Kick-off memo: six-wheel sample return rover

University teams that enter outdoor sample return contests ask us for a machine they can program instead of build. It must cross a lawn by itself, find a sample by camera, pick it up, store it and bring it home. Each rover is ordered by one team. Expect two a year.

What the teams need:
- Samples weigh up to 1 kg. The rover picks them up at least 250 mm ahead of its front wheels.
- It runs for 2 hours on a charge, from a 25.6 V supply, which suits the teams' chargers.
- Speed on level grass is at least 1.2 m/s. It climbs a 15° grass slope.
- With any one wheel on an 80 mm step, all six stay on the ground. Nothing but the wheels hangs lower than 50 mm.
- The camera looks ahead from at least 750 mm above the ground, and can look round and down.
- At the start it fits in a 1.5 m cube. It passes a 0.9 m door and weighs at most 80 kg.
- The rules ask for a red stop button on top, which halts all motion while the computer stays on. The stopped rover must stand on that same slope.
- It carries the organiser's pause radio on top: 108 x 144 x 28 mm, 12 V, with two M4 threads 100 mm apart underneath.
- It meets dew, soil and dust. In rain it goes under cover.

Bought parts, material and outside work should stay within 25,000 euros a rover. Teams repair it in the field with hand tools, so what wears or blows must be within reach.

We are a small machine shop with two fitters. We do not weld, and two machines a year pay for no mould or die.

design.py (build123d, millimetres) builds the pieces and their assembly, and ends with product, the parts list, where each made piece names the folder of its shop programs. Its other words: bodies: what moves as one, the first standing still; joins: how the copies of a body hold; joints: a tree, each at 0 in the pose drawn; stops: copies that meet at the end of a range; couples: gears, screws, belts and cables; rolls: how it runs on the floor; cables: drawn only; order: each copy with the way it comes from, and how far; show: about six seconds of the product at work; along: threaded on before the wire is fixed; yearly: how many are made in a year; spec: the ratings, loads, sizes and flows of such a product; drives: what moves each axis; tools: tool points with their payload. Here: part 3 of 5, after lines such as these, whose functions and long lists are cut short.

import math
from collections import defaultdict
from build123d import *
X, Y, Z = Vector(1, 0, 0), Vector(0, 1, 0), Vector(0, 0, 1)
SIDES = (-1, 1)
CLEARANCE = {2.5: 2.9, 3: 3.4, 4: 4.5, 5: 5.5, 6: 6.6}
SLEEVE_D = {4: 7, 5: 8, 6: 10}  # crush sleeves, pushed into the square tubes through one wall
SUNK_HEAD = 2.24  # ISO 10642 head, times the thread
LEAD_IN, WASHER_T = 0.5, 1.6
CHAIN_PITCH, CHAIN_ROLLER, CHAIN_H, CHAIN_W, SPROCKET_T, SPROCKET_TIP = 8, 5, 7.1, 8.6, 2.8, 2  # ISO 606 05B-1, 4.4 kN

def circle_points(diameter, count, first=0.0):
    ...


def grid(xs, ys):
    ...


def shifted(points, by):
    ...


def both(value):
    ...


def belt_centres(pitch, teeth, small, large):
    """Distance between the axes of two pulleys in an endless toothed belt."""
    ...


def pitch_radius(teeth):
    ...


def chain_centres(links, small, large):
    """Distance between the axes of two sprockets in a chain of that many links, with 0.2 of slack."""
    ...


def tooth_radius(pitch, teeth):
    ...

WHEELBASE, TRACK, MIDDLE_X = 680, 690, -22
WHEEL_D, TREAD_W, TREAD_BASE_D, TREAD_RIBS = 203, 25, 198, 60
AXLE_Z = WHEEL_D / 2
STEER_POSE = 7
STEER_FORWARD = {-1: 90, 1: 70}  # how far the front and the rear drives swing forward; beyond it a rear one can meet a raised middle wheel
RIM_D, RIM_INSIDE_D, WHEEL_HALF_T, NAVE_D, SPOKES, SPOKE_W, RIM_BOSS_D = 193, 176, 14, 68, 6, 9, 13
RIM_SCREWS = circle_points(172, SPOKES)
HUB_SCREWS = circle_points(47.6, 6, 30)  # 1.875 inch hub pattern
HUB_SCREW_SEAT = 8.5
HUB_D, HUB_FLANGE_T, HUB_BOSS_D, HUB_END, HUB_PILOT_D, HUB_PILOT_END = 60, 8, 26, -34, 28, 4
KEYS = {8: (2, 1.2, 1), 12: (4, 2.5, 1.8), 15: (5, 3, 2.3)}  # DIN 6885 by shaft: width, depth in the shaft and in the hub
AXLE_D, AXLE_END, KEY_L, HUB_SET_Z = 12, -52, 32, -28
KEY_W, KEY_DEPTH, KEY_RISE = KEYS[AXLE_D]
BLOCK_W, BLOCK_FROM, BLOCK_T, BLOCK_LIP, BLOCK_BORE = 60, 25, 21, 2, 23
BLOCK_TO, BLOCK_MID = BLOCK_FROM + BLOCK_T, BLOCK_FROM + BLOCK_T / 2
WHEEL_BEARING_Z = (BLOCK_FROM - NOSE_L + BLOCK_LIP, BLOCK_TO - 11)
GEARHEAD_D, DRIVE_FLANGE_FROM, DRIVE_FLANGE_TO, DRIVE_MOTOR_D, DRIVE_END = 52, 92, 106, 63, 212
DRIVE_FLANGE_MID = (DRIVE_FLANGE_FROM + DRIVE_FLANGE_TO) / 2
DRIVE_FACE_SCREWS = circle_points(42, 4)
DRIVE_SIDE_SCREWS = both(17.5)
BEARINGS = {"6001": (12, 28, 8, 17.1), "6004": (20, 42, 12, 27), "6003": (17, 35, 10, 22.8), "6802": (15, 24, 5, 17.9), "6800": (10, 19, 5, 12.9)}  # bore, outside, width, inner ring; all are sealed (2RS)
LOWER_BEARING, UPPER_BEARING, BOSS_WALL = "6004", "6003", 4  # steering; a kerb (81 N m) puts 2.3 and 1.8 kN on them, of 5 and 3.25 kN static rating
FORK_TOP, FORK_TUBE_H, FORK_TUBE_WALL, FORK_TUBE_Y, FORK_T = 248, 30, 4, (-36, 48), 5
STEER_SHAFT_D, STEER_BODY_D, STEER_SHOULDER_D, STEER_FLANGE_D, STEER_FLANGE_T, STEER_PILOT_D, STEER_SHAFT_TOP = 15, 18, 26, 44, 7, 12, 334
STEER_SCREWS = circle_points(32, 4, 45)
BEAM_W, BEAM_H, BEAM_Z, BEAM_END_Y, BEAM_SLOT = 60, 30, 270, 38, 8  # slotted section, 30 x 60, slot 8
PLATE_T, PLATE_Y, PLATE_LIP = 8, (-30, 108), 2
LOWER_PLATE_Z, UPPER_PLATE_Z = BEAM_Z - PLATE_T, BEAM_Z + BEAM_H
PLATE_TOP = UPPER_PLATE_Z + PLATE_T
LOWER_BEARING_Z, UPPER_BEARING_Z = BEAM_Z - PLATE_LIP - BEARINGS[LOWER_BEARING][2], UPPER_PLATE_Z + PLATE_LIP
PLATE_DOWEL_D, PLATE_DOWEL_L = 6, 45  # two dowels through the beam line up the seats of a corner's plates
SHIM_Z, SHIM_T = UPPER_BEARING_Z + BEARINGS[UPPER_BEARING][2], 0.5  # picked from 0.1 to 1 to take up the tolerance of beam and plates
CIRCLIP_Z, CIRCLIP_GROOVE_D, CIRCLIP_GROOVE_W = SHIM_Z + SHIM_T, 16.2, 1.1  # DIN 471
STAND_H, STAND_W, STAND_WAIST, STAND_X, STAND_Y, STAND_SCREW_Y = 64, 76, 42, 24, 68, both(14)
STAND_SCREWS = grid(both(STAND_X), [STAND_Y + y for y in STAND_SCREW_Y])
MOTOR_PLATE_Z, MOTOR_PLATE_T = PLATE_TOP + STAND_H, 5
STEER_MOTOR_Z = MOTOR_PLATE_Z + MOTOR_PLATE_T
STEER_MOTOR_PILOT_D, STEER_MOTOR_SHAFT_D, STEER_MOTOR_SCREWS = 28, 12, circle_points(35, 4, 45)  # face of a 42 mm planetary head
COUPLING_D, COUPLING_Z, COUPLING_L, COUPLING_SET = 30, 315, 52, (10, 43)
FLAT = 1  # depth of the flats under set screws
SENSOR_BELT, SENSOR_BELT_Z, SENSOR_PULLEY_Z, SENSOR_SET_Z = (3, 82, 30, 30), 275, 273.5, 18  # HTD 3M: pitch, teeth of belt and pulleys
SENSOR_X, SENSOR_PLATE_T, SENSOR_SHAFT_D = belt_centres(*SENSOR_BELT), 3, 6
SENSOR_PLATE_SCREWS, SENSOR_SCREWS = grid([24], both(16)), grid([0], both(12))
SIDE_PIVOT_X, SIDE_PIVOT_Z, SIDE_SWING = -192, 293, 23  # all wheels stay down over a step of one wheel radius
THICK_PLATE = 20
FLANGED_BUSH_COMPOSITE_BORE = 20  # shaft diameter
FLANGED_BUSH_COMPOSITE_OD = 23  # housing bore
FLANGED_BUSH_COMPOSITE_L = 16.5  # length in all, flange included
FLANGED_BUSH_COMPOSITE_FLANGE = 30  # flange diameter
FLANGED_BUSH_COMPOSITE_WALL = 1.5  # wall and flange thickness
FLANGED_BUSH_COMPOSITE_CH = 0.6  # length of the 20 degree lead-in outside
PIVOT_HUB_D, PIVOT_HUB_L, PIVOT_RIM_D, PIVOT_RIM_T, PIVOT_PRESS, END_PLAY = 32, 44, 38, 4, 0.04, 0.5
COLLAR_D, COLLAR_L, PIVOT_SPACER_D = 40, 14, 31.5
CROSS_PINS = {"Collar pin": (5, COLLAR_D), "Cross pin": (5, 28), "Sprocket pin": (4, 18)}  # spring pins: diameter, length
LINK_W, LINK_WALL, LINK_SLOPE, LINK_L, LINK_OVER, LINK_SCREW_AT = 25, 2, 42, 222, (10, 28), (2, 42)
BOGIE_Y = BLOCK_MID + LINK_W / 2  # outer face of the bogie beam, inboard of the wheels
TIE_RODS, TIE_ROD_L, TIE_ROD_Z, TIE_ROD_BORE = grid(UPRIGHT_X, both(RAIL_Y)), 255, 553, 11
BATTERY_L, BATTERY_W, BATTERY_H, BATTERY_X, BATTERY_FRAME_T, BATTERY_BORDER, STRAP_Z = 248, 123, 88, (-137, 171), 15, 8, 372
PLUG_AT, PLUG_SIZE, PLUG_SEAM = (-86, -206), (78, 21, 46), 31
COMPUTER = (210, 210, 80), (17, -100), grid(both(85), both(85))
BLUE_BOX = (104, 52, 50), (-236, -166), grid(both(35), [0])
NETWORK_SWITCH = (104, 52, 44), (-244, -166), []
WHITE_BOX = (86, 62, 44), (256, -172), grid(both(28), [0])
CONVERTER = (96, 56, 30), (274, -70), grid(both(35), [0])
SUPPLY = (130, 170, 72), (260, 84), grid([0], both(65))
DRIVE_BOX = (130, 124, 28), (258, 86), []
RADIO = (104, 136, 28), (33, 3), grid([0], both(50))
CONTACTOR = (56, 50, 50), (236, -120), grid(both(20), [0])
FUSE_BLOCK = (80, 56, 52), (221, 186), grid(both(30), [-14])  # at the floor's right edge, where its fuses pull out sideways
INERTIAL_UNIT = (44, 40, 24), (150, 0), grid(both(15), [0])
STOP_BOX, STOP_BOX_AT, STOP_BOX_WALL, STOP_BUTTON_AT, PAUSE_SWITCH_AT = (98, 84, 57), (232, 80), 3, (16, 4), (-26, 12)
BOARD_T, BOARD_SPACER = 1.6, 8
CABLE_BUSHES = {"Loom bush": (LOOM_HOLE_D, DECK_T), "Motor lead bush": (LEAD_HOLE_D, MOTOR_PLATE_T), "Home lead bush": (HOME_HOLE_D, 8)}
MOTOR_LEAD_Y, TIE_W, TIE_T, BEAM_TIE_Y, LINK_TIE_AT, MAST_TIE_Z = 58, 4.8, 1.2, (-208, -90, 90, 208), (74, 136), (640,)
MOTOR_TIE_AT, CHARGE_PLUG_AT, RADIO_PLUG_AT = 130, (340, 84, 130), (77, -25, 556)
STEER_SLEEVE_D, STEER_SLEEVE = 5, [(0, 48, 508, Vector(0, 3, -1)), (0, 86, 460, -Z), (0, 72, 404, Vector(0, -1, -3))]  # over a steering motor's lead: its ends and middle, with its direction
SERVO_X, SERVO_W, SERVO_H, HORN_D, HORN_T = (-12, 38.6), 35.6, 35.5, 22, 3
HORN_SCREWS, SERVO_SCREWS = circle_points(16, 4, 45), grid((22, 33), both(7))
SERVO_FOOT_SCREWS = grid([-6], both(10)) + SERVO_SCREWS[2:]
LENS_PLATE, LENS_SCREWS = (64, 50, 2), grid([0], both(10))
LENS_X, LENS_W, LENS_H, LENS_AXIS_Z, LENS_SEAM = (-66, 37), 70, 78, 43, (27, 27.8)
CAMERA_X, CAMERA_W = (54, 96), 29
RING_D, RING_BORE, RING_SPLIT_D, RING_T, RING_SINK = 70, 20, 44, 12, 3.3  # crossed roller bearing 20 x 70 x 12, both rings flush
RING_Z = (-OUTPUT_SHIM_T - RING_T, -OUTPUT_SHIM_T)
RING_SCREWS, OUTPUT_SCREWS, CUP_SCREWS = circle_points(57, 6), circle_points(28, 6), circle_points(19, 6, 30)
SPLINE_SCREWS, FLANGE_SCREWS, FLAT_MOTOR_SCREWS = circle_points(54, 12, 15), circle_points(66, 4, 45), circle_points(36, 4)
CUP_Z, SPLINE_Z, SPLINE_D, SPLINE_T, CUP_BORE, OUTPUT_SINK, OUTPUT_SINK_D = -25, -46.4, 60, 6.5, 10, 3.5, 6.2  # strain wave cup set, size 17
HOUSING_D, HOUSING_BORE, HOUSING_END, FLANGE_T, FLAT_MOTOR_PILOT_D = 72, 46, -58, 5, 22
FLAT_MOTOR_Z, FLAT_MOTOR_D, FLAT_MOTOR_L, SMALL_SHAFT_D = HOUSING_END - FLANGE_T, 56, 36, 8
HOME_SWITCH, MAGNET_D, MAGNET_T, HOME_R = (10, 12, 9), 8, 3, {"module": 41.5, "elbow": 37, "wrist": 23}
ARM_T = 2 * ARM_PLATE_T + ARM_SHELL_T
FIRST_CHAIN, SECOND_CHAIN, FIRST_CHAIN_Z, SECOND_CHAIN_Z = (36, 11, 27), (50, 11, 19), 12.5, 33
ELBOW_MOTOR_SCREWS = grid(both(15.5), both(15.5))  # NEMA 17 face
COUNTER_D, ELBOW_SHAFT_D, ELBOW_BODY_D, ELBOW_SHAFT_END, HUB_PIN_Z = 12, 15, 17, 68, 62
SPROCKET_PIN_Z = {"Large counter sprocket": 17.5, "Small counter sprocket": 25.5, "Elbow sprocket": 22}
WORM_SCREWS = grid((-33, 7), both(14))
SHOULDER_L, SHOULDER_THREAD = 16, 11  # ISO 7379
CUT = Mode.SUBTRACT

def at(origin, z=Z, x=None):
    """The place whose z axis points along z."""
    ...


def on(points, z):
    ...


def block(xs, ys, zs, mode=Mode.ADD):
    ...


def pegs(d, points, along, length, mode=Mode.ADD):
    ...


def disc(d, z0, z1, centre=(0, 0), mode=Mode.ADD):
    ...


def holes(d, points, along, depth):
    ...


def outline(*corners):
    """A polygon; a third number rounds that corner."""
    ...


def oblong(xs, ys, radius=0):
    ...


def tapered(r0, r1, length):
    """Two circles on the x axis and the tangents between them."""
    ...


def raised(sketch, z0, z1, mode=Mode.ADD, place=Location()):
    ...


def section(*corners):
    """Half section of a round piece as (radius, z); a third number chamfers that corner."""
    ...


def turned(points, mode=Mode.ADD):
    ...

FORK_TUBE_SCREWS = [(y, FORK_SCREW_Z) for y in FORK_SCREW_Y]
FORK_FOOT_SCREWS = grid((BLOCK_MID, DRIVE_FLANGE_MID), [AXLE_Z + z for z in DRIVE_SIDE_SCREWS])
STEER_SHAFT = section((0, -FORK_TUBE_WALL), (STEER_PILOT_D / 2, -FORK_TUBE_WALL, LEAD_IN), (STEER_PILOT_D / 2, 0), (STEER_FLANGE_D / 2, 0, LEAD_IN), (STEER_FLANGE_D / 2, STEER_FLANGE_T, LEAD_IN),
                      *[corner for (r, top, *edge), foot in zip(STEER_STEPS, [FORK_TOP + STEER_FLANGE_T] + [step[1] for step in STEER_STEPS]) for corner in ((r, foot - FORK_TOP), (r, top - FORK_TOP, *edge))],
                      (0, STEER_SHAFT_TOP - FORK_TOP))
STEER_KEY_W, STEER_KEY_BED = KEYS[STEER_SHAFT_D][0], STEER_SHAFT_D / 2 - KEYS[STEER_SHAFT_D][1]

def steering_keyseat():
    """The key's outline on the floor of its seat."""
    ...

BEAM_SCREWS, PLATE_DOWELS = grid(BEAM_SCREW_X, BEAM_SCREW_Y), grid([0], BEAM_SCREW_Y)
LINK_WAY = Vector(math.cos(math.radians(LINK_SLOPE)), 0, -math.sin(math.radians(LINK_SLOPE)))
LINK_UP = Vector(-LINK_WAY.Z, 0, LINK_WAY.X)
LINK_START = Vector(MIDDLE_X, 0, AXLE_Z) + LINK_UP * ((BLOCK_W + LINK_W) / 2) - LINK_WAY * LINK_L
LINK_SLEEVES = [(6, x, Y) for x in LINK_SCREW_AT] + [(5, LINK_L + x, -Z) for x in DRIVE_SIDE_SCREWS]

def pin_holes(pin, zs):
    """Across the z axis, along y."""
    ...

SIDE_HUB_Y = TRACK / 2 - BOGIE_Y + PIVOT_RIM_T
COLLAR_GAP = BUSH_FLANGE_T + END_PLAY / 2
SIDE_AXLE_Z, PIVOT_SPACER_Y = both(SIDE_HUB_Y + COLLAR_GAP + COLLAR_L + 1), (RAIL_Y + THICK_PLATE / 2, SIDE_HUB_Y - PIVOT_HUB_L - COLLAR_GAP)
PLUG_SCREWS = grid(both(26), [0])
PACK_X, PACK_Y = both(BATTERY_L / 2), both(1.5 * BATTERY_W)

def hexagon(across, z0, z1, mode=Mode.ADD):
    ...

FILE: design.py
def shank(d, length):
    return [(0, -length), (0.38 * d, -length), (d / 2, 0.12 * d - length)]


def make_cap_screw(d, length):
    head, key = {2.5: (4.5, 2), 3: (5.5, 2.5), 4: (7, 3), 5: (8.5, 4), 6: (10, 5)}[d]
    with BuildPart() as screw:
        turned([*shank(d, length), (d / 2, 0), (head / 2, 0), (head / 2, 0.9 * d), (0.45 * head, d), (0, d)])
        hexagon(key, 0.45 * d, d, CUT)
    return screw.part


def make_button_screw(d, length):
    with BuildPart() as screw:
        turned([*shank(d, length), (d / 2, 0), (0.95 * d, 0), (0.95 * d, 0.08 * d), (0.86 * d, 0.22 * d), (0.39 * d, 0.55 * d), (0, 0.55 * d)])
        hexagon(0.6 * d, 0.2 * d, d, CUT)
    return screw.part


def make_sunk_screw(d, length):
    with BuildPart() as screw:
        turned([*shank(d, length), (d / 2, (1 - SUNK_HEAD) * d / 2), (SUNK_HEAD * d / 2, 0), (0, 0)])
        hexagon(0.6 * d, -0.44 * d, 0, CUT)
    return screw.part


def make_set_screw(d, length):
    with BuildPart() as screw:
        turned([*shank(d, length), (d / 2, 0), (0, 0)])
        hexagon(d / 2, -0.39 * length, 0, CUT)
    return screw.part


def make_tapping_screw(d, length):
    with BuildPart() as screw:
        turned([(0, -length), (0.1 * d, -length), (d / 2, 0.8 * d - length), (d / 2, 0), (0.945 * d, 0), (0.945 * d, 0.48 * d), (0.63 * d, 0.83 * d), (0, 0.83 * d)])
        for xs, ys in ((both(0.5 * d), both(0.12 * d)), (both(0.12 * d), both(0.5 * d))):
            block(xs, ys, (0.4 * d, d), CUT)
    return screw.part


def make_dowel_pin(d, length):
    with BuildPart() as pin:
        turned(section((0, 0), (d / 2, 0, d / 10), (d / 2, length, d / 10), (0, length)))
    return pin.part


def make_spring_pin(pin):
    d, length = CROSS_PINS[pin]
    with BuildPart() as part:
        turned(section((0.3 * d, 0), (d / 2, 0, LEAD_IN), (d / 2, length, LEAD_IN), (0.3 * d, length)))
        block((0, d), both(0.1), (0, length), CUT)
    return part.part


SLOT_NUT_RIB, SLOT_NUT_T = 1.5, 6
SLOT_NUT_TAPS = [(6, [(0, 0, SLOT_NUT_RIB)], -Z, SLOT_NUT_RIB + SLOT_NUT_T)]


def make_slot_nut():
    """Its shoulders lie on z = 0, the slot runs along x."""
    right = [(BEAM_SLOT / 2 - 0.2, SLOT_NUT_RIB), (BEAM_SLOT / 2 - 0.2, 0), (7.5, 0), (7.5, -2), (3.6, -SLOT_NUT_T)]
    with BuildPart() as nut:
        raised(outline(*[(-y, z) for y, z in right], *reversed(right)), *both(9), place=at((0, 0, 0), X, Y))
        cut_taps(SLOT_NUT_TAPS)
    return nut.part


def make_nut(d):
    across, height = {4: (7, 3.2), 5: (8, 4.7), 6: (10, 5.2)}[d]
    with BuildPart() as nut:
        hexagon(across, 0, height)
        disc(d, 0, height, mode=CUT)
    return nut.part


def make_lock_nut(d):
    with BuildPart() as nut:
        add(make_nut(d))
        turned([(d / 2, 5.2), (4.7, 5.2), (4, 7), (d / 2, 7)])
    return nut.part


def make_board_standoff():
    with BuildPart() as standoff:
        hexagon(5.5, 0, BOARD_SPACER)
        disc(3, 0, BOARD_SPACER, mode=CUT)
    return standoff.part


def make_ring(bore, outside, length):
    with BuildPart() as ring:
        disc(outside, 0, length)
        disc(bore, 0, length, mode=CUT)
    return ring.part


def make_crush_sleeve(thread, length):
    return make_ring(CLEARANCE[thread], SLEEVE_D[thread], length)


def make_inner_ring(bearing):
    bore, outside, width, inner = BEARINGS[bearing]
    return make_ring(bore, inner, width)


def make_outer_ring(bearing):
    bore, outside, width, inner = BEARINGS[bearing]
    seal, race = inner / 2 + 0.1, outside / 2 - (inner - bore) / 2
    with BuildPart() as ring:
        turned([(seal, 0.3), (race, 0.3), (race, 0), (outside / 2, 0), (outside / 2, width), (race, width), (race, width - 0.3), (seal, width - 0.3)])
    return ring.part


def make_tie_rod():
    with BuildPart() as rod:
        disc(6, -TIE_ROD_L, 0)
    return rod.part


def make_circlip():
    with BuildPart() as clip:
        disc(21, 0, 1)
        block((7, 12), both(5), (0, 1))
        disc(CIRCLIP_GROOVE_D, 0, 1, mode=CUT)
        block((0, 13), both(1), (0, 1), CUT)
    return clip.part

def make_flanged_bush_composite_bush():
    lead = FLANGED_BUSH_COMPOSITE_CH * math.tan(math.radians(20))
    with BuildPart() as bush:
        with Locations((0, 0, FLANGED_BUSH_COMPOSITE_WALL - FLANGED_BUSH_COMPOSITE_L)):
            Cylinder(FLANGED_BUSH_COMPOSITE_OD / 2, FLANGED_BUSH_COMPOSITE_L, align=(Align.CENTER, Align.CENTER, Align.MIN))
        chamfer(bush.edges().filter_by(GeomType.CIRCLE).sort_by(Axis.Z)[0], FLANGED_BUSH_COMPOSITE_CH, lead, reference=bush.faces().filter_by(GeomType.CYLINDER)[0])
        Cylinder(FLANGED_BUSH_COMPOSITE_FLANGE / 2, FLANGED_BUSH_COMPOSITE_WALL, align=(Align.CENTER, Align.CENTER, Align.MIN))
        Cylinder(FLANGED_BUSH_COMPOSITE_BORE / 2, 3 * FLANGED_BUSH_COMPOSITE_L, mode=Mode.SUBTRACT)
        fillet(bush.edges().filter_by(GeomType.CIRCLE).group_by(Axis.Z)[-1].sort_by(SortBy.RADIUS)[0], 0.9 * FLANGED_BUSH_COMPOSITE_WALL)  # the bend
        with Locations((0, -FLANGED_BUSH_COMPOSITE_FLANGE / 2, 0)):
            Box(0.1 + 0.008 * FLANGED_BUSH_COMPOSITE_OD, FLANGED_BUSH_COMPOSITE_FLANGE, 3 * FLANGED_BUSH_COMPOSITE_L, mode=Mode.SUBTRACT)  # the joint
    return bush.part


def make_shoulder_screw():
    with BuildPart() as screw:
        disc(13, 0, 5.5)
        disc(8, -SHOULDER_L, 0)
        disc(6, -SHOULDER_L - SHOULDER_THREAD, -SHOULDER_L)
        hexagon(4, 2, 5.5, CUT)
    return screw.part


def make_insert(thread, length):
    with BuildPart() as insert:
        disc(thread + 1, -length, 0)
        disc(thread, -length, 0, mode=CUT)
    return insert.part


def make_tread():
    with BuildPart() as tread:
        for row, zs in enumerate(((-TREAD_W / 2, 0), (0, TREAD_W / 2))):
            rib = [(0, TREAD_BASE_D), (0.12, WHEEL_D), (0.5, WHEEL_D), (0.62, TREAD_BASE_D)]
            turns = [(2 * math.pi * (k + part + row / 2) / TREAD_RIBS, d / 2) for k in range(TREAD_RIBS) for part, d in rib]
            raised(outline(*[(r * math.cos(a), r * math.sin(a)) for a, r in turns]), *zs)
        disc(RIM_D, *both(TREAD_W / 2), mode=CUT)
    return tread.part


DRIVE_TAPS = [(4, on(DRIVE_FACE_SCREWS, BLOCK_TO), Z, 10), *[(5, [(side * BLOCK_W / 2, y, DRIVE_FLANGE_MID) for y in DRIVE_SIDE_SCREWS], X * -side, 12) for side in SIDES]]


def cut_taps(taps):
    for tap in taps:
        holes(*tap)


def make_drive_gearhead():
    """The square flange houses the spring brake on the motor's shaft"""
    with BuildPart() as head:
        disc(GEARHEAD_D, BLOCK_TO, DRIVE_FLANGE_FROM)
        raised(oblong(both(BLOCK_W / 2), both(BLOCK_W / 2), 3), DRIVE_FLANGE_FROM, DRIVE_FLANGE_TO)
        disc(BEARINGS["6001"][1] - 0.04, BLOCK_TO - 3, BLOCK_TO)  # the pilot holds the bearings in
        disc(23, BLOCK_TO - 3, BLOCK_TO - 1, mode=CUT)
        disc(AXLE_D + 0.1, BLOCK_TO - 3, BLOCK_TO + 12, mode=CUT)
        cut_taps(DRIVE_TAPS)
    return head.part


def make_drive_motor():
    r = DRIVE_MOTOR_D / 2
    with BuildPart() as motor:
        turned([(0, DRIVE_FLANGE_TO), (r - 2, DRIVE_FLANGE_TO), (r - 2, DRIVE_FLANGE_TO + 3), (r, DRIVE_FLANGE_TO + 4), (r, DRIVE_END - 12), (r - 0.6, DRIVE_END - 11.5), (r, DRIVE_END - 11),
                (r, DRIVE_END - 4), (r - 2, DRIVE_END - 2), (11, DRIVE_END - 2), (10, DRIVE_END), (0, DRIVE_END)])
        holes(6, on(grid(both(23), [0]), DRIVE_END), -Z, 4)
    return motor.part


KEY_Z, KEY_BED = (HUB_END + 1, HUB_END + 1 + KEY_L), AXLE_D / 2 - KEY_DEPTH


def make_drive_shaft():
    with BuildPart() as shaft:
        turned(section((0, AXLE_END), (AXLE_D / 2, AXLE_END, 1), (AXLE_D / 2, BLOCK_TO + 12), (0, BLOCK_TO + 12)))
        block((KEY_BED, AXLE_D), both(KEY_W / 2), KEY_Z, CUT)
    return shaft.part


def make_axle_key():
    with BuildPart() as key:
        block((KEY_BED, KEY_BED + KEY_W), both(KEY_W / 2), KEY_Z)
    return key.part


STEER_MOTOR_TAPS = [(4, on(STEER_MOTOR_SCREWS, 0), Z, 8)]


def make_steering_gearhead():
    with BuildPart() as head:
        turned(section((0, -2.5), (STEER_MOTOR_PILOT_D / 2, -2.5, 0.4), (STEER_MOTOR_PILOT_D / 2, 0), (22, 0, 0.5), (22, 55, 0.5), (0, 55)))
        disc(STEER_MOTOR_SHAFT_D + 0.1, -2.5, 10, mode=CUT)
        cut_taps(STEER_MOTOR_TAPS)
    return head.part


def make_steering_motor_flange():
    with BuildPart() as flange:
        turned(section((0, 55), (22.5, 55), (22.5, 62, 1.5), (17.6, 62), (17.6, 65), (0, 65)))
        holes(5, on(circle_points(39, 4, 45), 62), -Z, 2)
    return flange.part


def make_steering_motor():
    with BuildPart() as motor:
        turned(section((0, 65), (17.5, 65), (17.5, 142, 1.5), (0, 142)))
        turned([(17, 109), (18, 109), (18, 110), (17, 110)], CUT)  # seam of the encoder cap
        for turn in (-70, -20, 110, 160):
            pegs(8.5, [(0, 0, 100)], X.rotate(Axis.Z, turn), 20.5)  # brush caps
        pegs(7, [(0, 0, 133)], Y, 21)
    return motor.part


def make_steering_brush_band():
    with BuildPart() as band:
        disc(37, 93, 107)
        disc(35, 93, 107, mode=CUT)
        for turn in (-70, -20, 110, 160):
            holes(8.5, [(0, 0, 100)], X.rotate(Axis.Z, turn), 21)
    return band.part


def make_flatted_shaft(d, z0, z1, flat):
    with BuildPart() as shaft:
        turned(section((0, z0), (d / 2, z0, 0.4), (d / 2, z1, 0.4), (0, z1)))
        block((d / 2 - FLAT, d), both(d), flat, CUT)
    return shaft.part


def key_top(d):
    width, depth, rise = KEYS[d]
    return d / 2 - depth + width


def make_keyed_shaft(d, z0, z1, key):
    with BuildPart() as shaft:
        turned(section((0, z0), (d / 2, z0, 0.4), (d / 2, z1, 0.4), (0, z1)))
        block((0, key_top(d)), both(KEYS[d][0] / 2), key)
    return shaft.part


def make_steering_key():
    with BuildPart() as key:
        extrude(steering_keyseat(), amount=STEER_KEY_W, dir=X)
    return key.part


COUPLING_BORES = {STEER_SHAFT_D: (0, 20), STEER_MOTOR_SHAFT_D: (32, COUPLING_L)}
COUPLING_TAPS = [(4, [(COUPLING_D / 2, 0, z)], -X, COUPLING_D / 2 - key_top(d)) for z, d in zip(COUPLING_SET, COUPLING_BORES)]


def make_coupling():
    with BuildPart() as coupling:
        turned(section((0, 0), (COUPLING_D / 2, 0, 0.6), (COUPLING_D / 2, COUPLING_L, 0.6), (0, COUPLING_L)))
        for z in (21, 31):
            turned([(COUPLING_D / 2 - 1.5, z - 0.4), (COUPLING_D, z - 0.4), (COUPLING_D, z + 0.4), (COUPLING_D / 2 - 1.5, z + 0.4)], CUT)  # faces of the spider
        for d, zs in COUPLING_BORES.items():
            disc(d + 0.02, *zs, mode=CUT)
            block((0, d / 2 + KEYS[d][2]), both(KEYS[d][0] / 2), zs, CUT)
        cut_taps(COUPLING_TAPS)
    return coupling.part


SENSOR_TAPS = [(3, on(SENSOR_SCREWS, 0), Z, 7)]


def make_angle_sensor():
    with BuildPart() as sensor:
        raised(oblong(both(16), both(17), 2), 0, 25)
        pegs(7, [(0, 0, 25)], Z, 5)
        disc(SENSOR_SHAFT_D + 0.1, 0, 10, mode=CUT)
        cut_taps(SENSOR_TAPS)
    return sensor.part


# Pulleys: pitch, teeth, belt width, bore, hub diameter and the heights of the hub's two ends, set screw and its height
PULLEYS = {"Steering pulley": (3, 30, 9, STEER_BODY_D, 28, (12, 24), 4, SENSOR_SET_Z), "Sensor pulley": (3, 30, 9, SENSOR_SHAFT_D, 18, (12, 24), 4, SENSOR_SET_Z)}


def pulley_taps(name):
    pitch, teeth, width, bore, hub, hub_z, screw, z = PULLEYS[name]
    return [(screw, [(hub / 2, 0, z)], -X, (hub - bore) / 2 + 0.8)]


def make_pulley(name):
    pitch, teeth, width, bore, hub, hub_z, screw, z = PULLEYS[name]
    r, length = tooth_radius(pitch, teeth), width + 3
    with BuildPart() as pulley:
        disc(2 * r, 0, length)
        holes(0.6 * pitch, on(circle_points(2 * r - 0.25 * pitch, teeth), 1), Z, length - 2)
        pegs(2 * r + 4, on([(0, 0)], 0) + on([(0, 0)], length - 1), Z, 1)
        disc(hub, *hub_z)
        disc(bore, -length, 3 * length, mode=CUT)
        cut_taps(pulley_taps(name))
    return pulley.part


def make_belt(belt, width):
    """The large pulley is at the origin; the teeth are left off"""
    pitch, teeth, small, large = belt
    r0, r1, centres = tooth_radius(pitch, large), tooth_radius(pitch, small), belt_centres(*belt)
    with BuildPart() as loop:
        raised(tapered(r0 + 0.35 * pitch, r1 + 0.35 * pitch, centres), 0, width)
        raised(tapered(r0, r1, centres), 0, width, CUT)
    return loop.part


# Sprockets: teeth, bore, height of the chain, hub diameter and the hub's far end, spring pin; the motor's has a key and a set screw
SPROCKETS = {"Motor sprocket": (FIRST_CHAIN[1], SMALL_SHAFT_D, FIRST_CHAIN_Z, 18, 23, None), "Large counter sprocket": (FIRST_CHAIN[2], COUNTER_D, FIRST_CHAIN_Z, 18, 21.5, "Sprocket pin"),
             "Small counter sprocket": (SECOND_CHAIN[1], COUNTER_D, SECOND_CHAIN_Z, 18, 21.6, "Sprocket pin"), "Elbow sprocket": (SECOND_CHAIN[2], ELBOW_BODY_D, SECOND_CHAIN_Z, 28, 16, "Cross pin")}
MOTOR_SET_Z = 19.5
MOTOR_SPROCKET_TAPS = [(3, [(9, 0, MOTOR_SET_Z)], -X, 9 - key_top(SMALL_SHAFT_D))]


def make_sprocket(name):
    """Drawn at its height in the upper arm."""
    teeth, bore, z, hub, hub_end, pin = SPROCKETS[name]
    r, rim = pitch_radius(teeth), [z + t for t in both(SPROCKET_T / 2)]
    with BuildPart() as sprocket:
        disc(2 * (r + SPROCKET_TIP), *rim)
        holes(CHAIN_ROLLER + 0.6, on(circle_points(2 * r + 0.6, teeth), rim[0]), Z, SPROCKET_T)
        disc(hub, *sorted((z, hub_end)))
        disc(bore, 0, ARM_T, mode=CUT)
        if pin:
            pin_holes(pin, [SPROCKET_PIN_Z[name]])
        else:
            block((0, bore / 2 + KEYS[bore][2]), both(KEYS[bore][0] / 2), (0, ARM_T), CUT)
            cut_taps(MOTOR_SPROCKET_TAPS)
    return sprocket.part


def make_chain(chain):
    links, small, large = chain
    loop = lambda grow: tapered(pitch_radius(large) + grow, pitch_radius(small) + grow, chain_centres(*chain))
    with BuildPart() as band:
        raised(loop(CHAIN_H / 2), *both(CHAIN_W / 2))
        raised(loop(-CHAIN_H / 2), *both(CHAIN_W / 2), CUT)
        raised(loop(SPROCKET_TIP), *both(SPROCKET_T / 2 + 0.1), CUT)
    return band.part


def make_outer_roller_ring():
    with BuildPart() as ring:
        disc(RING_D, *RING_Z)
        disc(RING_SPLIT_D + 0.1, *RING_Z, mode=CUT)
        holes(CLEARANCE[3], on(RING_SCREWS, 0), -Z, 2 * RING_T)
        holes(6.5, on(RING_SCREWS, RING_Z[1]), -Z, RING_SINK)
    return ring.part


RING_TAPS = [(3, on(OUTPUT_SCREWS, RING_Z[1]), -Z, RING_T)]


def make_inner_roller_ring():
    with BuildPart() as ring:
        disc(RING_SPLIT_D, *RING_Z)
        disc(RING_BORE, *RING_Z, mode=CUT)
        cut_taps(RING_TAPS)
    return ring.part


def make_circular_spline():
    with BuildPart() as spline:
        disc(SPLINE_D - 0.02, SPLINE_Z - SPLINE_T, SPLINE_Z)
        disc(43.4, SPLINE_Z - SPLINE_T, SPLINE_Z, mode=CUT)
        holes(3.5, on(SPLINE_SCREWS, SPLINE_Z), -Z, SPLINE_T)
    return spline.part


def make_flexspline():
    end = SPLINE_Z - SPLINE_T
    with BuildPart() as cup:
        turned([(CUP_BORE / 2, CUP_Z), (13.6, CUP_Z), (13.6, CUP_Z - 1.5), (21.6, CUP_Z - 1.5), (21.6, end), (21, end), (21, CUP_Z - 2.1), (13.6, CUP_Z - 2.1), (13.6, CUP_Z - 3.5), (CUP_BORE / 2, CUP_Z - 3.5)])
        holes(CLEARANCE[5], on(CUP_SCREWS, CUP_Z), -Z, 3.5)
    return cup.part


WAVE_SET_Z = SPLINE_Z - 8.6
WAVE_TAPS = [(3, [(9.4, 0, WAVE_SET_Z)], -X, 5.8)]


def make_wave_generator():
    with BuildPart() as wave:
        disc(41.8, SPLINE_Z - SPLINE_T + 0.4, SPLINE_Z)
        disc(18.8, SPLINE_Z - 11.1, SPLINE_Z)
        disc(SMALL_SHAFT_D, HOUSING_END, SPLINE_Z, mode=CUT)
        cut_taps(WAVE_TAPS)
    return wave.part


FLAT_MOTOR_TAPS = [(3, on(FLAT_MOTOR_SCREWS, 0), -Z, 6)]


def make_joint_motor():
    with BuildPart() as motor:
        turned(section((0, 2), (FLAT_MOTOR_PILOT_D / 2 - 0.02, 2, 0.3), (FLAT_MOTOR_PILOT_D / 2 - 0.02, 0), (FLAT_MOTOR_D / 2, 0, 1), (FLAT_MOTOR_D / 2, -22, 1), (22, -22), (22, -FLAT_MOTOR_L, 1), (0, -FLAT_MOTOR_L)))
        disc(SMALL_SHAFT_D + 0.1, -10, 2, mode=CUT)
        cut_taps(FLAT_MOTOR_TAPS)
    return motor.part


ELBOW_MOTOR_TAPS = [(3, on(ELBOW_MOTOR_SCREWS, 0), -Z, 7)]


def make_elbow_motor():
    with BuildPart() as motor:
        raised(oblong(both(21), both(21), 4), -34, 0)
        disc(40, -76, -34)
        disc(36, -93, -76)
        disc(FLAT_MOTOR_PILOT_D, 0, 2)
        disc(SMALL_SHAFT_D + 0.1, -10, 2, mode=CUT)
        cut_taps(ELBOW_MOTOR_TAPS)
    return motor.part


def make_home_switch():
    length, width, height = HOME_SWITCH
    with BuildPart() as switch:
        raised(oblong(both(length / 2), both(width / 2), 2), 0, height)
    return switch.part


def make_magnet():
    with BuildPart() as magnet:
        turned(section((0, 0), (MAGNET_D / 2, 0, 0.2), (MAGNET_D / 2, MAGNET_T, 0.2), (0, MAGNET_T)))
    return magnet.part


WORM_TAPS = [(3, on(WORM_SCREWS, 0), Z, 7)]


def make_wrist_motor():
    with BuildPart() as motor:
        raised(oblong((-43, 15), both(20), 6), 0, 27)
        pegs(27, [(-43, 5, 14)], -X, 70)
        disc(14, -2, 0)
        disc(SMALL_SHAFT_D + 0.1, -2, 14, mode=CUT)
        cut_taps(WORM_TAPS)
    return motor.part


SERVO_TAPS = [(2.5, on(SERVO_SCREWS, 0), -Z, 7), (2.5, on(SERVO_SCREWS + SERVO_FOOT_SCREWS[:2], -SERVO_H), Z, 7)]
GRIPPER_SERVO_TAPS, HORN_TAPS = SERVO_TAPS[:1], [(2.5, on(HORN_SCREWS, HORN_T), -Z, HORN_T)]


def make_servo(xs, width, height, taps):
    """The output stands on z = 0."""
    with BuildPart() as servo:
        raised(oblong(xs, both(width / 2), 4), -height, 0)
        for z in (-8, 8 - height):
            raised(oblong(both(50), both(50)) - oblong((xs[0] + 0.5, xs[1] - 0.5), both(width / 2 - 0.5), 3.5), z - 0.3, z + 0.3, CUT)  # seams of the case
        disc(8.1, -6, 0, mode=CUT)
        disc(8.1, -height, 6 - height, mode=CUT)
        cut_taps(taps)
    return servo.part


def make_servo_horn():
    with BuildPart() as horn:
        disc(HORN_D, 0.3, HORN_T)
        disc(8, -6, 0.3)
        cut_taps(HORN_TAPS)
    return horn.part


LENS_TAPS = [(4, on(LENS_SCREWS, 0), Z, 7)]


def make_zoom_lens():
    def body(xs, inset=0.0):
        half = LENS_W / 2 - 3 - inset
        raised(outline((-half, inset, 12), (half, inset, 12), (half, LENS_AXIS_Z), (-half, LENS_AXIS_Z)), *xs, place=at((0, 0, 0), X, Y))
        pegs(LENS_W - 2 * inset, [(xs[0], 0, LENS_AXIS_Z)], X, xs[1] - xs[0])
    with BuildPart() as lens:
        body(LENS_X)
        fillet(lens.edges().group_by(Axis.X)[0] + lens.edges().group_by(Axis.X)[-1], 3)
        block(LENS_SEAM, both(LENS_W), both(2 * LENS_H), CUT)  # the seam of the rear cover
        body(LENS_SEAM, 0.5)
        holes(56, [(LENS_X[0], 0, LENS_AXIS_Z)], X, 6)
        pegs(42, [(LENS_X[1], 0, LENS_AXIS_Z)], X, 11)
        pegs(30, [(LENS_X[1], 0, LENS_AXIS_Z)], X, CAMERA_X[0] - LENS_X[1])
        pegs(25.4, [(CAMERA_X[0], 0, LENS_AXIS_Z)], X, 4)  # C-mount
        pegs(11, [(LENS_X[1], 16, 14)], X, 7)
        cut_taps(LENS_TAPS)
    return lens.part


def make_lens_glass():
    with BuildPart() as glass:
        pegs(56, [(LENS_X[0] + 4, 0, LENS_AXIS_Z)], X, 2)
    return glass.part


def make_camera():
    with BuildPart() as camera:
        raised(oblong(both(CAMERA_W / 2), [LENS_AXIS_Z + z for z in both(CAMERA_W / 2)], 1.5), *CAMERA_X, place=at((0, 0, 0), X, Y))
        holes(25.4, [(CAMERA_X[0], 0, LENS_AXIS_Z)], X, 5)
        block((CAMERA_X[1], CAMERA_X[1] + 16), (-12, 1), (LENS_AXIS_Z - 7, LENS_AXIS_Z + 4))  # network plug
        pegs(9, [(CAMERA_X[1], 8, LENS_AXIS_Z + 3)], X, 30)  # supply plug
    return camera.part


C_MOUNT = {"d": 25.4, "pitch": 0.794, "from": [CAMERA_X[0], 0, LENS_AXIS_Z], "to": [CAMERA_X[0] + 4, 0, LENS_AXIS_Z]}


def make_battery():
    """Its terminals are on the +x end."""
    (x0, x1), half = PACK_X, BATTERY_W / 2
    with BuildPart() as battery:
        raised(oblong(PACK_X, both(half), 4), 0, BATTERY_H)
        with BuildSketch():
            with GridLocations(14.5, BATTERY_W, 16, 2):
                Rectangle(3, 3)
            with Locations((x0, 0)), GridLocations(0, 20, 1, 5):
                Rectangle(3, 4)
        extrude(amount=BATTERY_H, mode=CUT)
        pegs(14, [(x1, y, 72) for y in both(36)], X, 10)
    return battery.part


def make_battery_strap():
    with BuildPart() as strap:
        raised(oblong(both(PACK_X[1] + 1.2), both(PACK_Y[1] + 1.2), 5.2), -6, 6)
        block((PACK_X[0] - 6, PACK_X[0] - 1), (10, 70), (-7, 7))  # buckle
        raised(oblong(PACK_X, PACK_Y, 4), -7, 7, CUT)
    return strap.part


PLUG_TAPS = [(4, on(PLUG_SCREWS, 0), Z, 8)]


def make_main_socket():
    """Both battery leads end in it."""
    length, width, height = PLUG_SIZE
    with BuildPart() as socket:
        pegs(14, on(PLUG_SCREWS, 0), Z, 13)
        raised(oblong(both(length / 2), both(width / 2), 3), 12, PLUG_SEAM)
        block((-32, 32), (-width / 2, 1 - width / 2), (17, 25), CUT)
        holes(8, [(length / 2, y, 21) for y in both(5)], -X, 8)
        cut_taps(PLUG_TAPS)
    return socket.part


def make_main_plug():
    """The link that bridges the socket; it pulls 20 upward and out by hand, and has 52 of room. Its blades are left off"""
    length, width, height = PLUG_SIZE
    with BuildPart() as plug:
        raised(oblong(both(length / 2), both(width / 2), 3), PLUG_SEAM, height)
        fillet(plug.edges().group_by(Axis.Z)[-1], 2)
        for side in SIDES:
            block((-32, 32), (side * width / 2, side * (width / 2 - 1.5)), (PLUG_SEAM + 3, height - 4), CUT)  # finger grips
    return plug.part


def unit_taps(unit):
    return [(4, on(unit[2], 0), Z, 9)] if unit[2] else []


def case(unit, radius=2):
    length, width, height = unit[0]
    raised(oblong(both(length / 2), both(width / 2), radius), 0, height)
    cut_taps(unit_taps(unit))
    return length / 2, width / 2, height


PANEL_X, PANEL_H, FAN_AT = (-22, 68), 51, (3, 27)


def make_computer():
    with BuildPart() as computer:
        x, y, height = case(COMPUTER)
        block(PANEL_X, (-y, 6 - y), (0, PANEL_H), CUT)
        block((-28.4, -27.6), (-y, 0.5 - y), (0, height), CUT)
        for z in (20, 40, 60):
            block((x - 8, x), (-70, -20), (z - 4, z + 4), CUT)  # sockets
    return computer.part


def make_computer_fan_panel():
    y = -COMPUTER[0][1] / 2
    with BuildPart() as panel:
        block(PANEL_X, (y, y + 6), (0, PANEL_H))
        holes(40, [(FAN_AT[0], y, FAN_AT[1])], Y, 4)
        for turn in range(0, 360, 60):
            raised(Rot(0, 0, turn) * oblong((9, 21), (2, 4)), -4.5, -1.5, place=at((FAN_AT[0], y, FAN_AT[1]), -Y, X))
    return panel.part


def make_computer_fan_hub():
    with BuildPart() as hub:
        pegs(18, [(FAN_AT[0], 0.5 - COMPUTER[0][1] / 2, FAN_AT[1])], Y, 3.5)
    return hub.part


def make_servo_supply():
    with BuildPart() as box:
        case(BLUE_BOX, 5)
        fillet(box.edges().group_by(Axis.Z)[-1], 4)
    return box.part


def make_network_switch():
    with BuildPart() as switch:
        x, y, height = case(NETWORK_SWITCH)
        for k in range(-2, 3):
            block((17 * k - 7, 17 * k + 7), (-y, 10 - y), (height - 16, height - 4), CUT)
    return switch.part


def make_battery_monitor():
    with BuildPart() as box:
        x, y, height = case(WHITE_BOX, 5)
        fillet(box.edges().group_by(Axis.Z)[-1], 2)
        holes(10, [(x, 0, 31)], -X, 5)
    return box.part


def make_converter():
    with BuildPart() as converter:
        x, y, height = case(CONVERTER)
        for side in SIDES:
            for z in (7, 14, 21):
                block(both(x), (side * y, side * (y - 3)), (z, z + 3), CUT)
    return converter.part


def make_computer_supply():
    with BuildPart() as supply:
        x, y, height = case(SUPPLY, 1)
        holes(44, [(x, 36, 30)], -X, 5)
        pegs(16, [(x - 5, 36, 30)], X, 4)
        holes(5, [(x, across, z) for across in range(-70, 0, 10) for z in range(12, 60, 10)], -X, 2)
    return supply.part


def make_disk_drive():
    with BuildPart() as box:
        case(DRIVE_BOX)
    return box.part


def make_radio():
    with BuildPart() as radio:
        x, y, height = case(RADIO)
        block(both(x + 2), both(y + 4), (height - 4, height))
        block((x - 8, x), (-y + 10, 10), (7, 19), CUT)  # terminal bay
        pegs(11, [(-28, -y, 11)], -Y, 18)
        pegs(8, [(-28, -y - 12, 11)], Z, 82)  # whip
    return radio.part


def make_radio_plug():
    with BuildPart() as plug:
        block((0, 22), both(12), both(5))
        block((22, 36), both(8), both(4.5))
        for y in both(6):
            block((9, 20), (y - 1, y + 1), (4, 5), CUT)
    return plug.part


def make_contactor():
    with BuildPart() as contactor:
        x, y, height = CONTACTOR[0]
        raised(oblong(both(x / 2), both(y / 2), 8), 0, 11)
        disc(42, 11, height - 12)
        pegs(8, on(grid([0], both(12)), height - 12), Z, 12)
        cut_taps(unit_taps(CONTACTOR))
    return contactor.part


def make_fuse_block():
    with BuildPart() as fuses:
        x, y, height = case(FUSE_BLOCK, 4)
        for k in range(-4, 5):
            block((8 * k - 2.6, 8 * k + 2.6), (y - 10, y), (height - 22, height - 3), CUT)  # blade fuses
        block(both(28), (y - 10, y), (13, 27), CUT)  # main fuse
    return fuses.part


def make_inertial_unit():
    with BuildPart() as unit:
        case(INERTIAL_UNIT, 4)
    return unit.part


def make_lamp_socket():
    with BuildPart() as socket:
        turned(section((0, 0), (18, 0), (18, 10, 1), (14.5, 10), (14.5, 28, 1), (0, 28)))
    return socket.part


def make_lamp_bulb():
    with BuildPart() as bulb:
        hexagon(21, 28, 64)
        for turn in range(30, 390, 60):
            pegs(5, [(0, 0, z) for z in (36, 46, 56)], X.rotate(Axis.Z, turn), 12)
    return bulb.part


def make_stop_button():
    with BuildPart() as button:
        turned(section((0, -13), (11, -13), (11, 0), (14.5, 0), (14.5, 12, 1), (9.2, 12), (9.2, 4), (0, 4)))
    return button.part


def make_stop_button_head():
    with BuildPart() as head:
        turned([(0, 9), (9, 9), (9, 17), (16, 17), (16, 27), (20, 28), (20, 31), (17, 34), (9, 35.5), (0, 36)])
    return head.part


def make_stop_contacts():
    with BuildPart() as contacts:
        block(both(14), both(14), (-19, -13))
        block(both(10), both(19), (-47, -19))
    return contacts.part


def make_pause_switch():
    with BuildPart() as switch:
        block(both(6), both(5), (-STOP_BOX_WALL - 12, -STOP_BOX_WALL))
        disc(6, -STOP_BOX_WALL, 8)
        turned([(0, 8), (1.5, 8), (2.5, 15), (0, 16)])
    return switch.part


def make_cable_bush(name):
    hole, length = CABLE_BUSHES[name]
    with BuildPart() as bush:
        turned(section((hole / 2 - 1.5, -1.5, 0.4), (hole / 2 + 2, -1.5, 0.4), (hole / 2 + 2, 0), (hole / 2, 0), (hole / 2, length, 0.4), (hole / 2 - 1.5, length, 0.4)))
    return bush.part


def make_loom_plug():
    with BuildPart() as plug:
        raised(oblong(both(8), both(15), 2), -22, 22)
        block(both(9.5), both(6), (-10, 12))
        disc(7, -22, 22, mode=CUT)
    return plug.part


def make_motor_tie():
    """Round a drive motor and its 6 mm cable."""
    loop = lambda grow: tapered(DRIVE_MOTOR_D / 2 + grow, 3 + grow, DRIVE_MOTOR_D / 2 + 3)
    with BuildPart() as tie:
        raised(loop(TIE_T), *both(TIE_W / 2))
        raised(loop(0), *both(TIE_W), CUT)
    return tie.part


def make_lead_tie(bore):
    with BuildPart() as tie:
        disc(bore + 2, *both(1.25))
        block((bore / 2, bore / 2 + 4), both(2), both(2))  # head
        disc(bore, *both(2), mode=CUT)
    return tie.part


def make_cable_clip():
    """Its foot lies on z = 0, and two leads run through it along x."""
    with BuildPart() as clip:
        block(both(7), both(9), (0, 1))
        raised(oblong(both(5.5), (0, 6.4), 1.5), *both(3), place=at((0, 0, 0), X, Y))
        raised(oblong(both(4.3), (1, 5.2), 1), *both(4), CUT, at((0, 0, 0), X, Y))
    return clip.part


def make_charge_plug():
    with BuildPart() as plug:
        turned(section((0, -26), (6, -26, 1), (7, 0, 1), (7, 14, 1), (5, 14), (5, 2), (0, 2)))
        holes(7, [(0, 0, -26)], Z, 26)
    return plug.part


def make_cable_tie(width, height, bulge):
    """Round a section of that size; bulge is the room for the cables on its +y face, as (x from, x to, height)."""
    def loop(grow):
        x, y, (x0, x1, rise) = width / 2 + grow, height / 2 + grow, bulge
        return outline((-x, -y, grow), (x, -y, grow), (x, y, grow), (x1 + grow / 2, y + rise, 1 + grow), (x0 - grow / 2, y + rise, 1 + grow), (-x, y, grow))
    with BuildPart() as tie:
        raised(loop(TIE_T), *both(TIE_W / 2))
        block((-width / 2 - 5, -width / 2), (-3, 4), both(TIE_W / 2 + 1))  # head
        raised(loop(0), *both(TIE_W), CUT)
    return tie.part


# ---------------------------------------------------------------- Where each copy stands, and the order of assembly
PLACES, BODIES, JOINS, GROUPS, JOINTS, COUPLES, DRIVES, STOPS, ROLLING = defaultdict(list), defaultdict(list, frame=[]), [], [], [], [], [], [], []


class Bench:
    """A sub-assembly. Places and ways are given in its own frame."""

    def __init__(self, name, frame=Location(), body="frame"):
        self.name, self.frame, self.body, self.steps = name, frame, body, []

    def point(self, *p):
        return [round(v, 3) for v in (self.frame * Pos(*p)).position]

    def way(self, way):
        return [round(v, 5) for v in (self.frame * Pos(way)).position - self.frame.position]

    def copy(self, piece, place=Location(), body=None):
        PLACES[piece].append(self.frame * place)
        name = f"{piece}-{len(PLACES[piece])}"
        BODIES[body or self.body].append(name)
        return name

    def step(self, names, way=Z, travel=150):
        self.steps.append({"put": list(names), "from": self.way(way), "travel": travel})
        return names

    def put(self, piece, place=Location(), way=Z, body=None, travel=150):
        return self.step([self.copy(piece, place, body)], way, travel)[0]

    def unit(self, pieces, place=Location(), way=Z, travel=150):
        """The parts of one bought unit, as {piece: body}."""
        return self.step([self.copy(piece, place, body) for piece, body in pieces.items()], way, travel)

    def screws(self, piece, points, way=Z, body=None):
        length = float(piece.rpartition("x")[2]) if piece[-1].isdigit() and "x" in piece else 10
        return self.step([self.copy(piece, at(p, way), body) for p in points], way, length + 10)

    def tube(self, piece, place, width, wall, sleeves, way=Z):
        """A square tube along its x axis with its crush sleeves."""
        tube = self.aside(f"{piece.lower()} {len(PLACES[piece]) + 1} with sleeves", place)
        name = tube.put(piece)
        for thread, x, side in sleeves:
            tube.put(f"Crush sleeve M{thread}x{width - wall}", at(X * x + side * (width / 2), -side), side, travel=width + 5)
        self.fit(tube, way)
        return name

    def band(self, piece, place):
        """Ties, strap and chains are drawn round and closed in place. An endless belt is hung on its shafts as they go in, and laid on its pulleys at this step"""
        name = self.copy(piece, place)
        self.steps.append({"put": [name], "in_place": "wound"})
        return name

    def bearing(self, size, place, way, housing, shaft_body):
        outer, inner = self.unit({f"Bearing {size} outer ring": None, f"Bearing {size} inner ring": shaft_body}, place, way, 40)
        join("press", outer, housing)
        return inner

    def pin(self, piece, place, *parts):
        """A spring pin across the place's z axis, along its y axis."""
        length = CROSS_PINS[piece][1]
        join("press", self.put(piece, place * at((0, length / 2, 0), -Y), -Plane(place).y_dir, travel=length + 10), *parts)

    def fit(self, other, way=Z, travel=250):
        GROUPS.append({"group": other.name, "steps": other.steps})
        self.step(["@" + other.name], way, travel)

    def aside(self, name, place=Location(), body=None):
        return Bench(name, self.frame * place, body or self.body)

    def hinge(self, name, parent, origin=(0, 0, 0), axis=Z, span=None, **more):
        JOINTS.append({"name": name, "type": "hinge", "on": parent, "moves": name, "at": self.point(*origin), "axis": self.way(axis), **({"range": list(span)} if span else {}), **more})


def join(how, first, *others):
    JOINS.extend([first, other, how] for other in others)


def drive(joint, by, rated, peak, speed, brake=False):
    DRIVES.append({"joint": joint, "by": list(by), "rated": rated, "peak": peak, "speed": speed, "brake": brake})

def wheel_drive(name, frame, carrier, spin):
    """Axle block, gearmotor and wheel; z runs inboard along the axle."""
    wheel, turn = f"{name} wheel", Rot(0, 0, spin)
    unit = Bench(f"{name} drive", frame, carrier)
    housing = unit.put("Axle block", Pos(0, 0, BLOCK_FROM))
    rings, between = [unit.bearing("6001", Pos(0, 0, WHEEL_BEARING_Z[0]), Z, housing, wheel)], Pos(0, 0, WHEEL_BEARING_Z[0] + BEARINGS["6001"][2])
    unit.step([unit.copy("Outer bearing spacer", between), unit.copy("Inner bearing spacer", between, wheel)], travel=40)
    rings.append(unit.bearing("6001", Pos(0, 0, WHEEL_BEARING_Z[1]), Z, housing, wheel))
    gearhead, motor, shaft = unit.step([unit.copy("Drive gearhead"), unit.copy("Drive motor"), unit.copy("Drive shaft", turn, wheel)])
    join("press", shaft, *rings)
    unit.screws("Cap screw M4x30", on(DRIVE_FACE_SCREWS, BLOCK_FROM), -Z)
    axle = unit.aside(wheel, turn, wheel)
    unit.put("Axle spacer", Pos(0, 0, HUB_PILOT_END), -Z, wheel)
    unit.put("Axle key", turn, X.rotate(Axis.Z, spin), wheel)
    axle.put("Wheel hub")
    outer = axle.put("Outer wheel half", at((0, 0, 0), -Z))
    tread = axle.put("Tread")
    inner = axle.put("Inner wheel half")
    join("glue", tread, outer, inner)
    axle.screws("Tapping screw 3.5x19", on(RIM_SCREWS, 3 - WHEEL_HALF_T), -Z)
    axle.screws("Cap screw M5x30", on(HUB_SCREWS, HUB_SCREW_SEAT))
    unit.hinge(wheel, carrier)
    drive(wheel, (gearhead, shaft), 6, 15, 810, brake=True)  # 1.4 m/s; a grass slope of 15 degrees asks 4.1 N m to climb and 3 to stand, and the brake holds 8
    ROLLING.append([wheel, tread])
    return unit, axle


def mount_wheel(bench, axle):
    """Pushes the wheel on its axle and sets the screw on the key."""
    GROUPS.append({"group": axle.name, "steps": axle.steps})
    axle.steps = bench.steps
    axle.step(["@" + axle.name], -Z)
    axle.screws("Set screw M4x5", [(KEY_BED + KEY_W + 5, 0, HUB_SET_Z)], X)


def fork_plate(fork, side):
    """The nuts go in through the tube's open end."""
    fork.put("Fork plate", at((side * (BLOCK_W + FORK_T) / 2 - FORK_T / 2, 0, 0), X, Y), X * side)
    fork.screws("Button screw M5x16", [(side * (BLOCK_W / 2 + FORK_T), *p) for p in FORK_TUBE_SCREWS], X * side)
    for p in FORK_TUBE_SCREWS:
        nut = fork.copy("Nut M5", at((side * (BLOCK_W / 2 - FORK_TUBE_WALL), *p), X * -side))
        fork.steps.append({"put": [nut], "path": [fork.way(X * -side * 12), fork.way(Y * -100)]})


CORNERS = {}


def corner(bogie, name, end, side, spin):
    """A steered corner on its bogie's beam; end is -1 at the front, side is -1 on the left."""
    steer, sensor_shaft = f"{name} steering", f"{name} sensor"
    fixed = Bench(name, Pos(end * WHEELBASE / 2, side * TRACK / 2, 0) * Rot(0, 0, 90 + 90 * side), bogie.body)
    swivel = fixed.aside(steer, Rot(0, 0, -end * side * STEER_POSE), steer)
    fixed.steps = swivel.steps = bogie.steps
    flat_out = lambda z: at((0, 0, z), Z, -Y)

    upper = fixed.aside(f"{name} upper plate")
    upper_plate = upper.put("Upper bearing plate", Pos(0, 0, UPPER_PLATE_Z))
    upper.step([upper.copy("Motor stand", at((x - PLATE_T / 2, STAND_Y, PLATE_TOP), X, Y)) for x in both(STAND_X)])
    upper.screws("Sunk screw M4x16", on(STAND_SCREWS, UPPER_PLATE_Z), -Z)
    lower = fixed.aside(f"{name} lower plate")
    plate = lower.put("Lower bearing plate", at((0, 0, BEAM_Z), -Z, -X))
    join("press", plate, *lower.screws(f"Dowel pin {PLATE_DOWEL_D}x{PLATE_DOWEL_L}", on(PLATE_DOWELS, LOWER_PLATE_Z)))
    fixed.fit(lower, -Z)
    fixed.fit(upper)
    fixed.screws("Cap screw M5x45", on(BEAM_SCREWS, PLATE_TOP))

    stem = swivel.aside(f"{name} steering shaft")
    shaft = stem.put("Steering shaft", flat_out(FORK_TOP))
    _, ring = stem.unit({f"Bearing {LOWER_BEARING} outer ring": bogie.body, f"Bearing {LOWER_BEARING} inner ring": None}, Pos(0, 0, LOWER_BEARING_Z), Z, 100)
    fork = swivel.aside(f"{name} fork")
    fork.put("Fork tube", Pos(0, 0, FORK_TOP))
    fork.fit(stem)
    fork.screws("Cap screw M5x10", on(STEER_SCREWS, FORK_TOP - FORK_TUBE_WALL), -Z)
    unit, axle = wheel_drive(name, swivel.frame * at((0, 0, AXLE_Z), Y, X), steer, spin)
    fork_plate(fork, 1)
    fork.fit(unit, -X)
    fork.screws("Button screw M5x16", [(BLOCK_W / 2 + FORK_T, *p) for p in FORK_FOOT_SCREWS], X)
    fork_plate(fork, -1)
    fork.screws("Button screw M5x16", [(-BLOCK_W / 2 - FORK_T, *p) for p in FORK_FOOT_SCREWS], -X)
    mount_wheel(fork, axle)
    join("tie", fork.band("Motor tie", at((0, MOTOR_TIE_AT, AXLE_Z), Y, Z)), f"Drive motor-{len(PLACES['Drive motor'])}")

    pulley = swivel.put("Steering pulley", flat_out(SENSOR_PULLEY_Z), -Y)
    swivel.fit(fork, -Z)
    join("press", shaft, ring, fixed.bearing(UPPER_BEARING, Pos(0, 0, UPPER_BEARING_Z), Z, upper_plate, steer))
    swivel.screws("Set screw M4x6", [(0, FLAT - STEER_BODY_D / 2 - 6, SENSOR_PULLEY_Z + SENSOR_SET_Z)], -Y)
    swivel.put("Shim", Pos(0, 0, SHIM_Z), travel=40)
    swivel.put("Circlip", Pos(0, 0, CIRCLIP_Z), travel=40)
    swivel.put("Steering key", flat_out(FORK_TOP), -Y)

    sensor = fixed.aside(f"{name} sensor unit", Rot(0, 0, 90 - 90 * end * side))
    top = PLATE_TOP + SENSOR_PLATE_T
    sensor.put("Sensor plate", Pos(0, 0, PLATE_TOP))
    sensor.unit({"Angle sensor": None, "Sensor shaft": sensor_shaft}, Pos(SENSOR_X, 0, top))
    sensor.screws("Cap screw M3x8", on(shifted(SENSOR_SCREWS, (SENSOR_X, 0)), PLATE_TOP), -Z)
    follower = sensor.put("Sensor pulley", Pos(SENSOR_X, 0, SENSOR_PULLEY_Z), -Z, sensor_shaft)
    sensor.screws("Set screw M4x6", [(SENSOR_X + SENSOR_SHAFT_D / 2 - FLAT + 6, 0, SENSOR_PULLEY_Z + SENSOR_SET_Z)], X, sensor_shaft)
    fixed.fit(sensor)
    sensor.steps = bogie.steps
    sensor.screws("Button screw M4x10", on(SENSOR_PLATE_SCREWS, top))
    belt = sensor.band("Sensor belt", Pos(0, 0, SENSOR_BELT_Z))

    swivel.put("Coupling", flat_out(COUPLING_Z))
    head = fixed.aside(f"{name} steering motor", Pos(0, 0, STEER_MOTOR_Z))
    plate = head.put("Motor plate", Pos(0, 0, -MOTOR_PLATE_T))
    join("press", head.put("Motor lead bush", Pos(0, MOTOR_LEAD_Y, -MOTOR_PLATE_T), -Z), plate)
    parts = [head.copy(piece) for piece in ("Steering gearhead", "Steering motor flange", "Steering motor", "Steering brush band")]
    parts = head.step(parts + [swivel.copy("Steering motor shaft", flat_out(STEER_MOTOR_Z))])
    head.screws("Cap screw M4x12", on(STEER_MOTOR_SCREWS, -MOTOR_PLATE_T), -Z)
    fixed.fit(head)
    fixed.screws("Button screw M4x12", on(STAND_SCREWS, STEER_MOTOR_Z))
    swivel.screws("Set screw M4x5", [(0, -key_top(d) - 5, COUPLING_Z + z) for z, d in zip(COUPLING_SET, COUPLING_BORES)], -Y)

    for *point, way in STEER_SLEEVE if name == "rear right" else STEER_SLEEVE[::2]:  # a tie at each end of the sleeve; one corner has a third
        fixed.band("Lead tie", at(point, way))

    JOINTS.insert(-1, {"name": steer, "type": "hinge", "on": bogie.body, "moves": steer, "at": fixed.point(0, 0, BEAM_Z), "axis": [0, 0, 1], "range": [end * side * STEER_POSE + a for a in sorted((side * 90, -side * STEER_FORWARD[end]))]})
    sensor.hinge(sensor_shaft, bogie.body, (SENSOR_X, 0, top))
    COUPLES.append({"follows": sensor_shaft, "drive": steer, "between": [follower, pulley], "belt": belt})
    drive(steer, (parts[0], parts[-1]), 10, 24, 78)
    CORNERS[name] = fixed, swivel, sensor


def pivot_bushes(bogie, housing, place, length, way):
    outer = bogie.put("Pivot bush", place * at((0, 0, 0), -Z), way)
    inner = bogie.put("Pivot bush", place * Pos(0, 0, length), -way)
    join("press", housing, outer, inner)
    join("glue", housing, bogie.put("Pivot felt", place * at((0, 0, 0), -Z), way))


def collar(rover, place, way, axle):
    ring = rover.put("Pivot collar", place, way)
    rover.pin("Collar pin", place * Pos(0, 0, COLLAR_L / 2), ring, axle)


def bogie_joint(bogie, origin, axis, swing, beam, pins):
    bogie.hinge(bogie.body, "frame", origin, axis, both(swing), holds_by="load")  # it swings freely, and the ground under its two wheels sets it
    STOPS.extend({"joint": bogie.body, "at": end, "between": [beam, pin]} for end, pin in zip(both(swing), pins))


def side_bogie(rover, side, pin):
    hand = "left" if side < 0 else "right"
    bogie, out = Bench(f"{hand} bogie", body=f"{hand} bogie"), Y * side
    beam = bogie.put("Bogie beam", at((SIDE_PIVOT_X, side * (TRACK / 2 - BOGIE_Y - THICK_PLATE / 2) + THICK_PLATE / 2, SIDE_PIVOT_Z), -Y, X))
    bogie_joint(bogie, (SIDE_PIVOT_X, side * (SIDE_HUB_Y - PIVOT_HUB_L / 2), SIDE_PIVOT_Z), Y, SIDE_SWING, beam, (pin, pin))
    place = at((SIDE_PIVOT_X, side * SIDE_HUB_Y, SIDE_PIVOT_Z), -out, X)
    hub = bogie.put("Pivot hub", place, out)
    join("press", hub, beam)
    pivot_bushes(bogie, hub, place, PIVOT_HUB_L, out)
    join("glue", hub, bogie.put("Hub felt", place * Pos(0, 0, PIVOT_HUB_L - 6), -out))
    bogie.put("Beam stub", at((-WHEELBASE / 2, side * TRACK / 2, BEAM_Z + BEAM_H / 2), -out, X), -out)
    corner(bogie, f"front {hand}", -1, side, 3)
    start = LINK_START + out * (TRACK / 2 - BLOCK_MID)
    link = bogie.tube("Middle link", at(start, LINK_UP, LINK_WAY), LINK_W, LINK_WALL, LINK_SLEEVES, out)
    bogie.screws("Cap screw M6x40", [start + LINK_WAY * s + out * (LINK_W / 2) for s in LINK_SCREW_AT], out)
    unit, axle = wheel_drive(f"middle {hand}", at((MIDDLE_X, side * TRACK / 2, AXLE_Z), -out, LINK_UP), bogie.body, 0)
    bogie.fit(unit, -LINK_UP)
    bogie.screws("Cap screw M5x35", [start + LINK_WAY * (LINK_L + s) + LINK_UP * (LINK_W / 2) for s in DRIVE_SIDE_SCREWS], LINK_UP)
    join("tie", link, *[bogie.band("Link tie", at(start + LINK_WAY * s, -LINK_WAY * side, out)) for s in LINK_TIE_AT])
    mount_wheel(bogie, axle)
    rover.put("Pivot spacer", at((SIDE_PIVOT_X, side * PIVOT_SPACER_Y[0], SIDE_PIVOT_Z), out), out)
    rover.fit(bogie, out, 400)
    collar(rover, at((SIDE_PIVOT_X, side * (SIDE_HUB_Y + COLLAR_GAP), SIDE_PIVOT_Z), out, X * side), out, "Side axle-1")
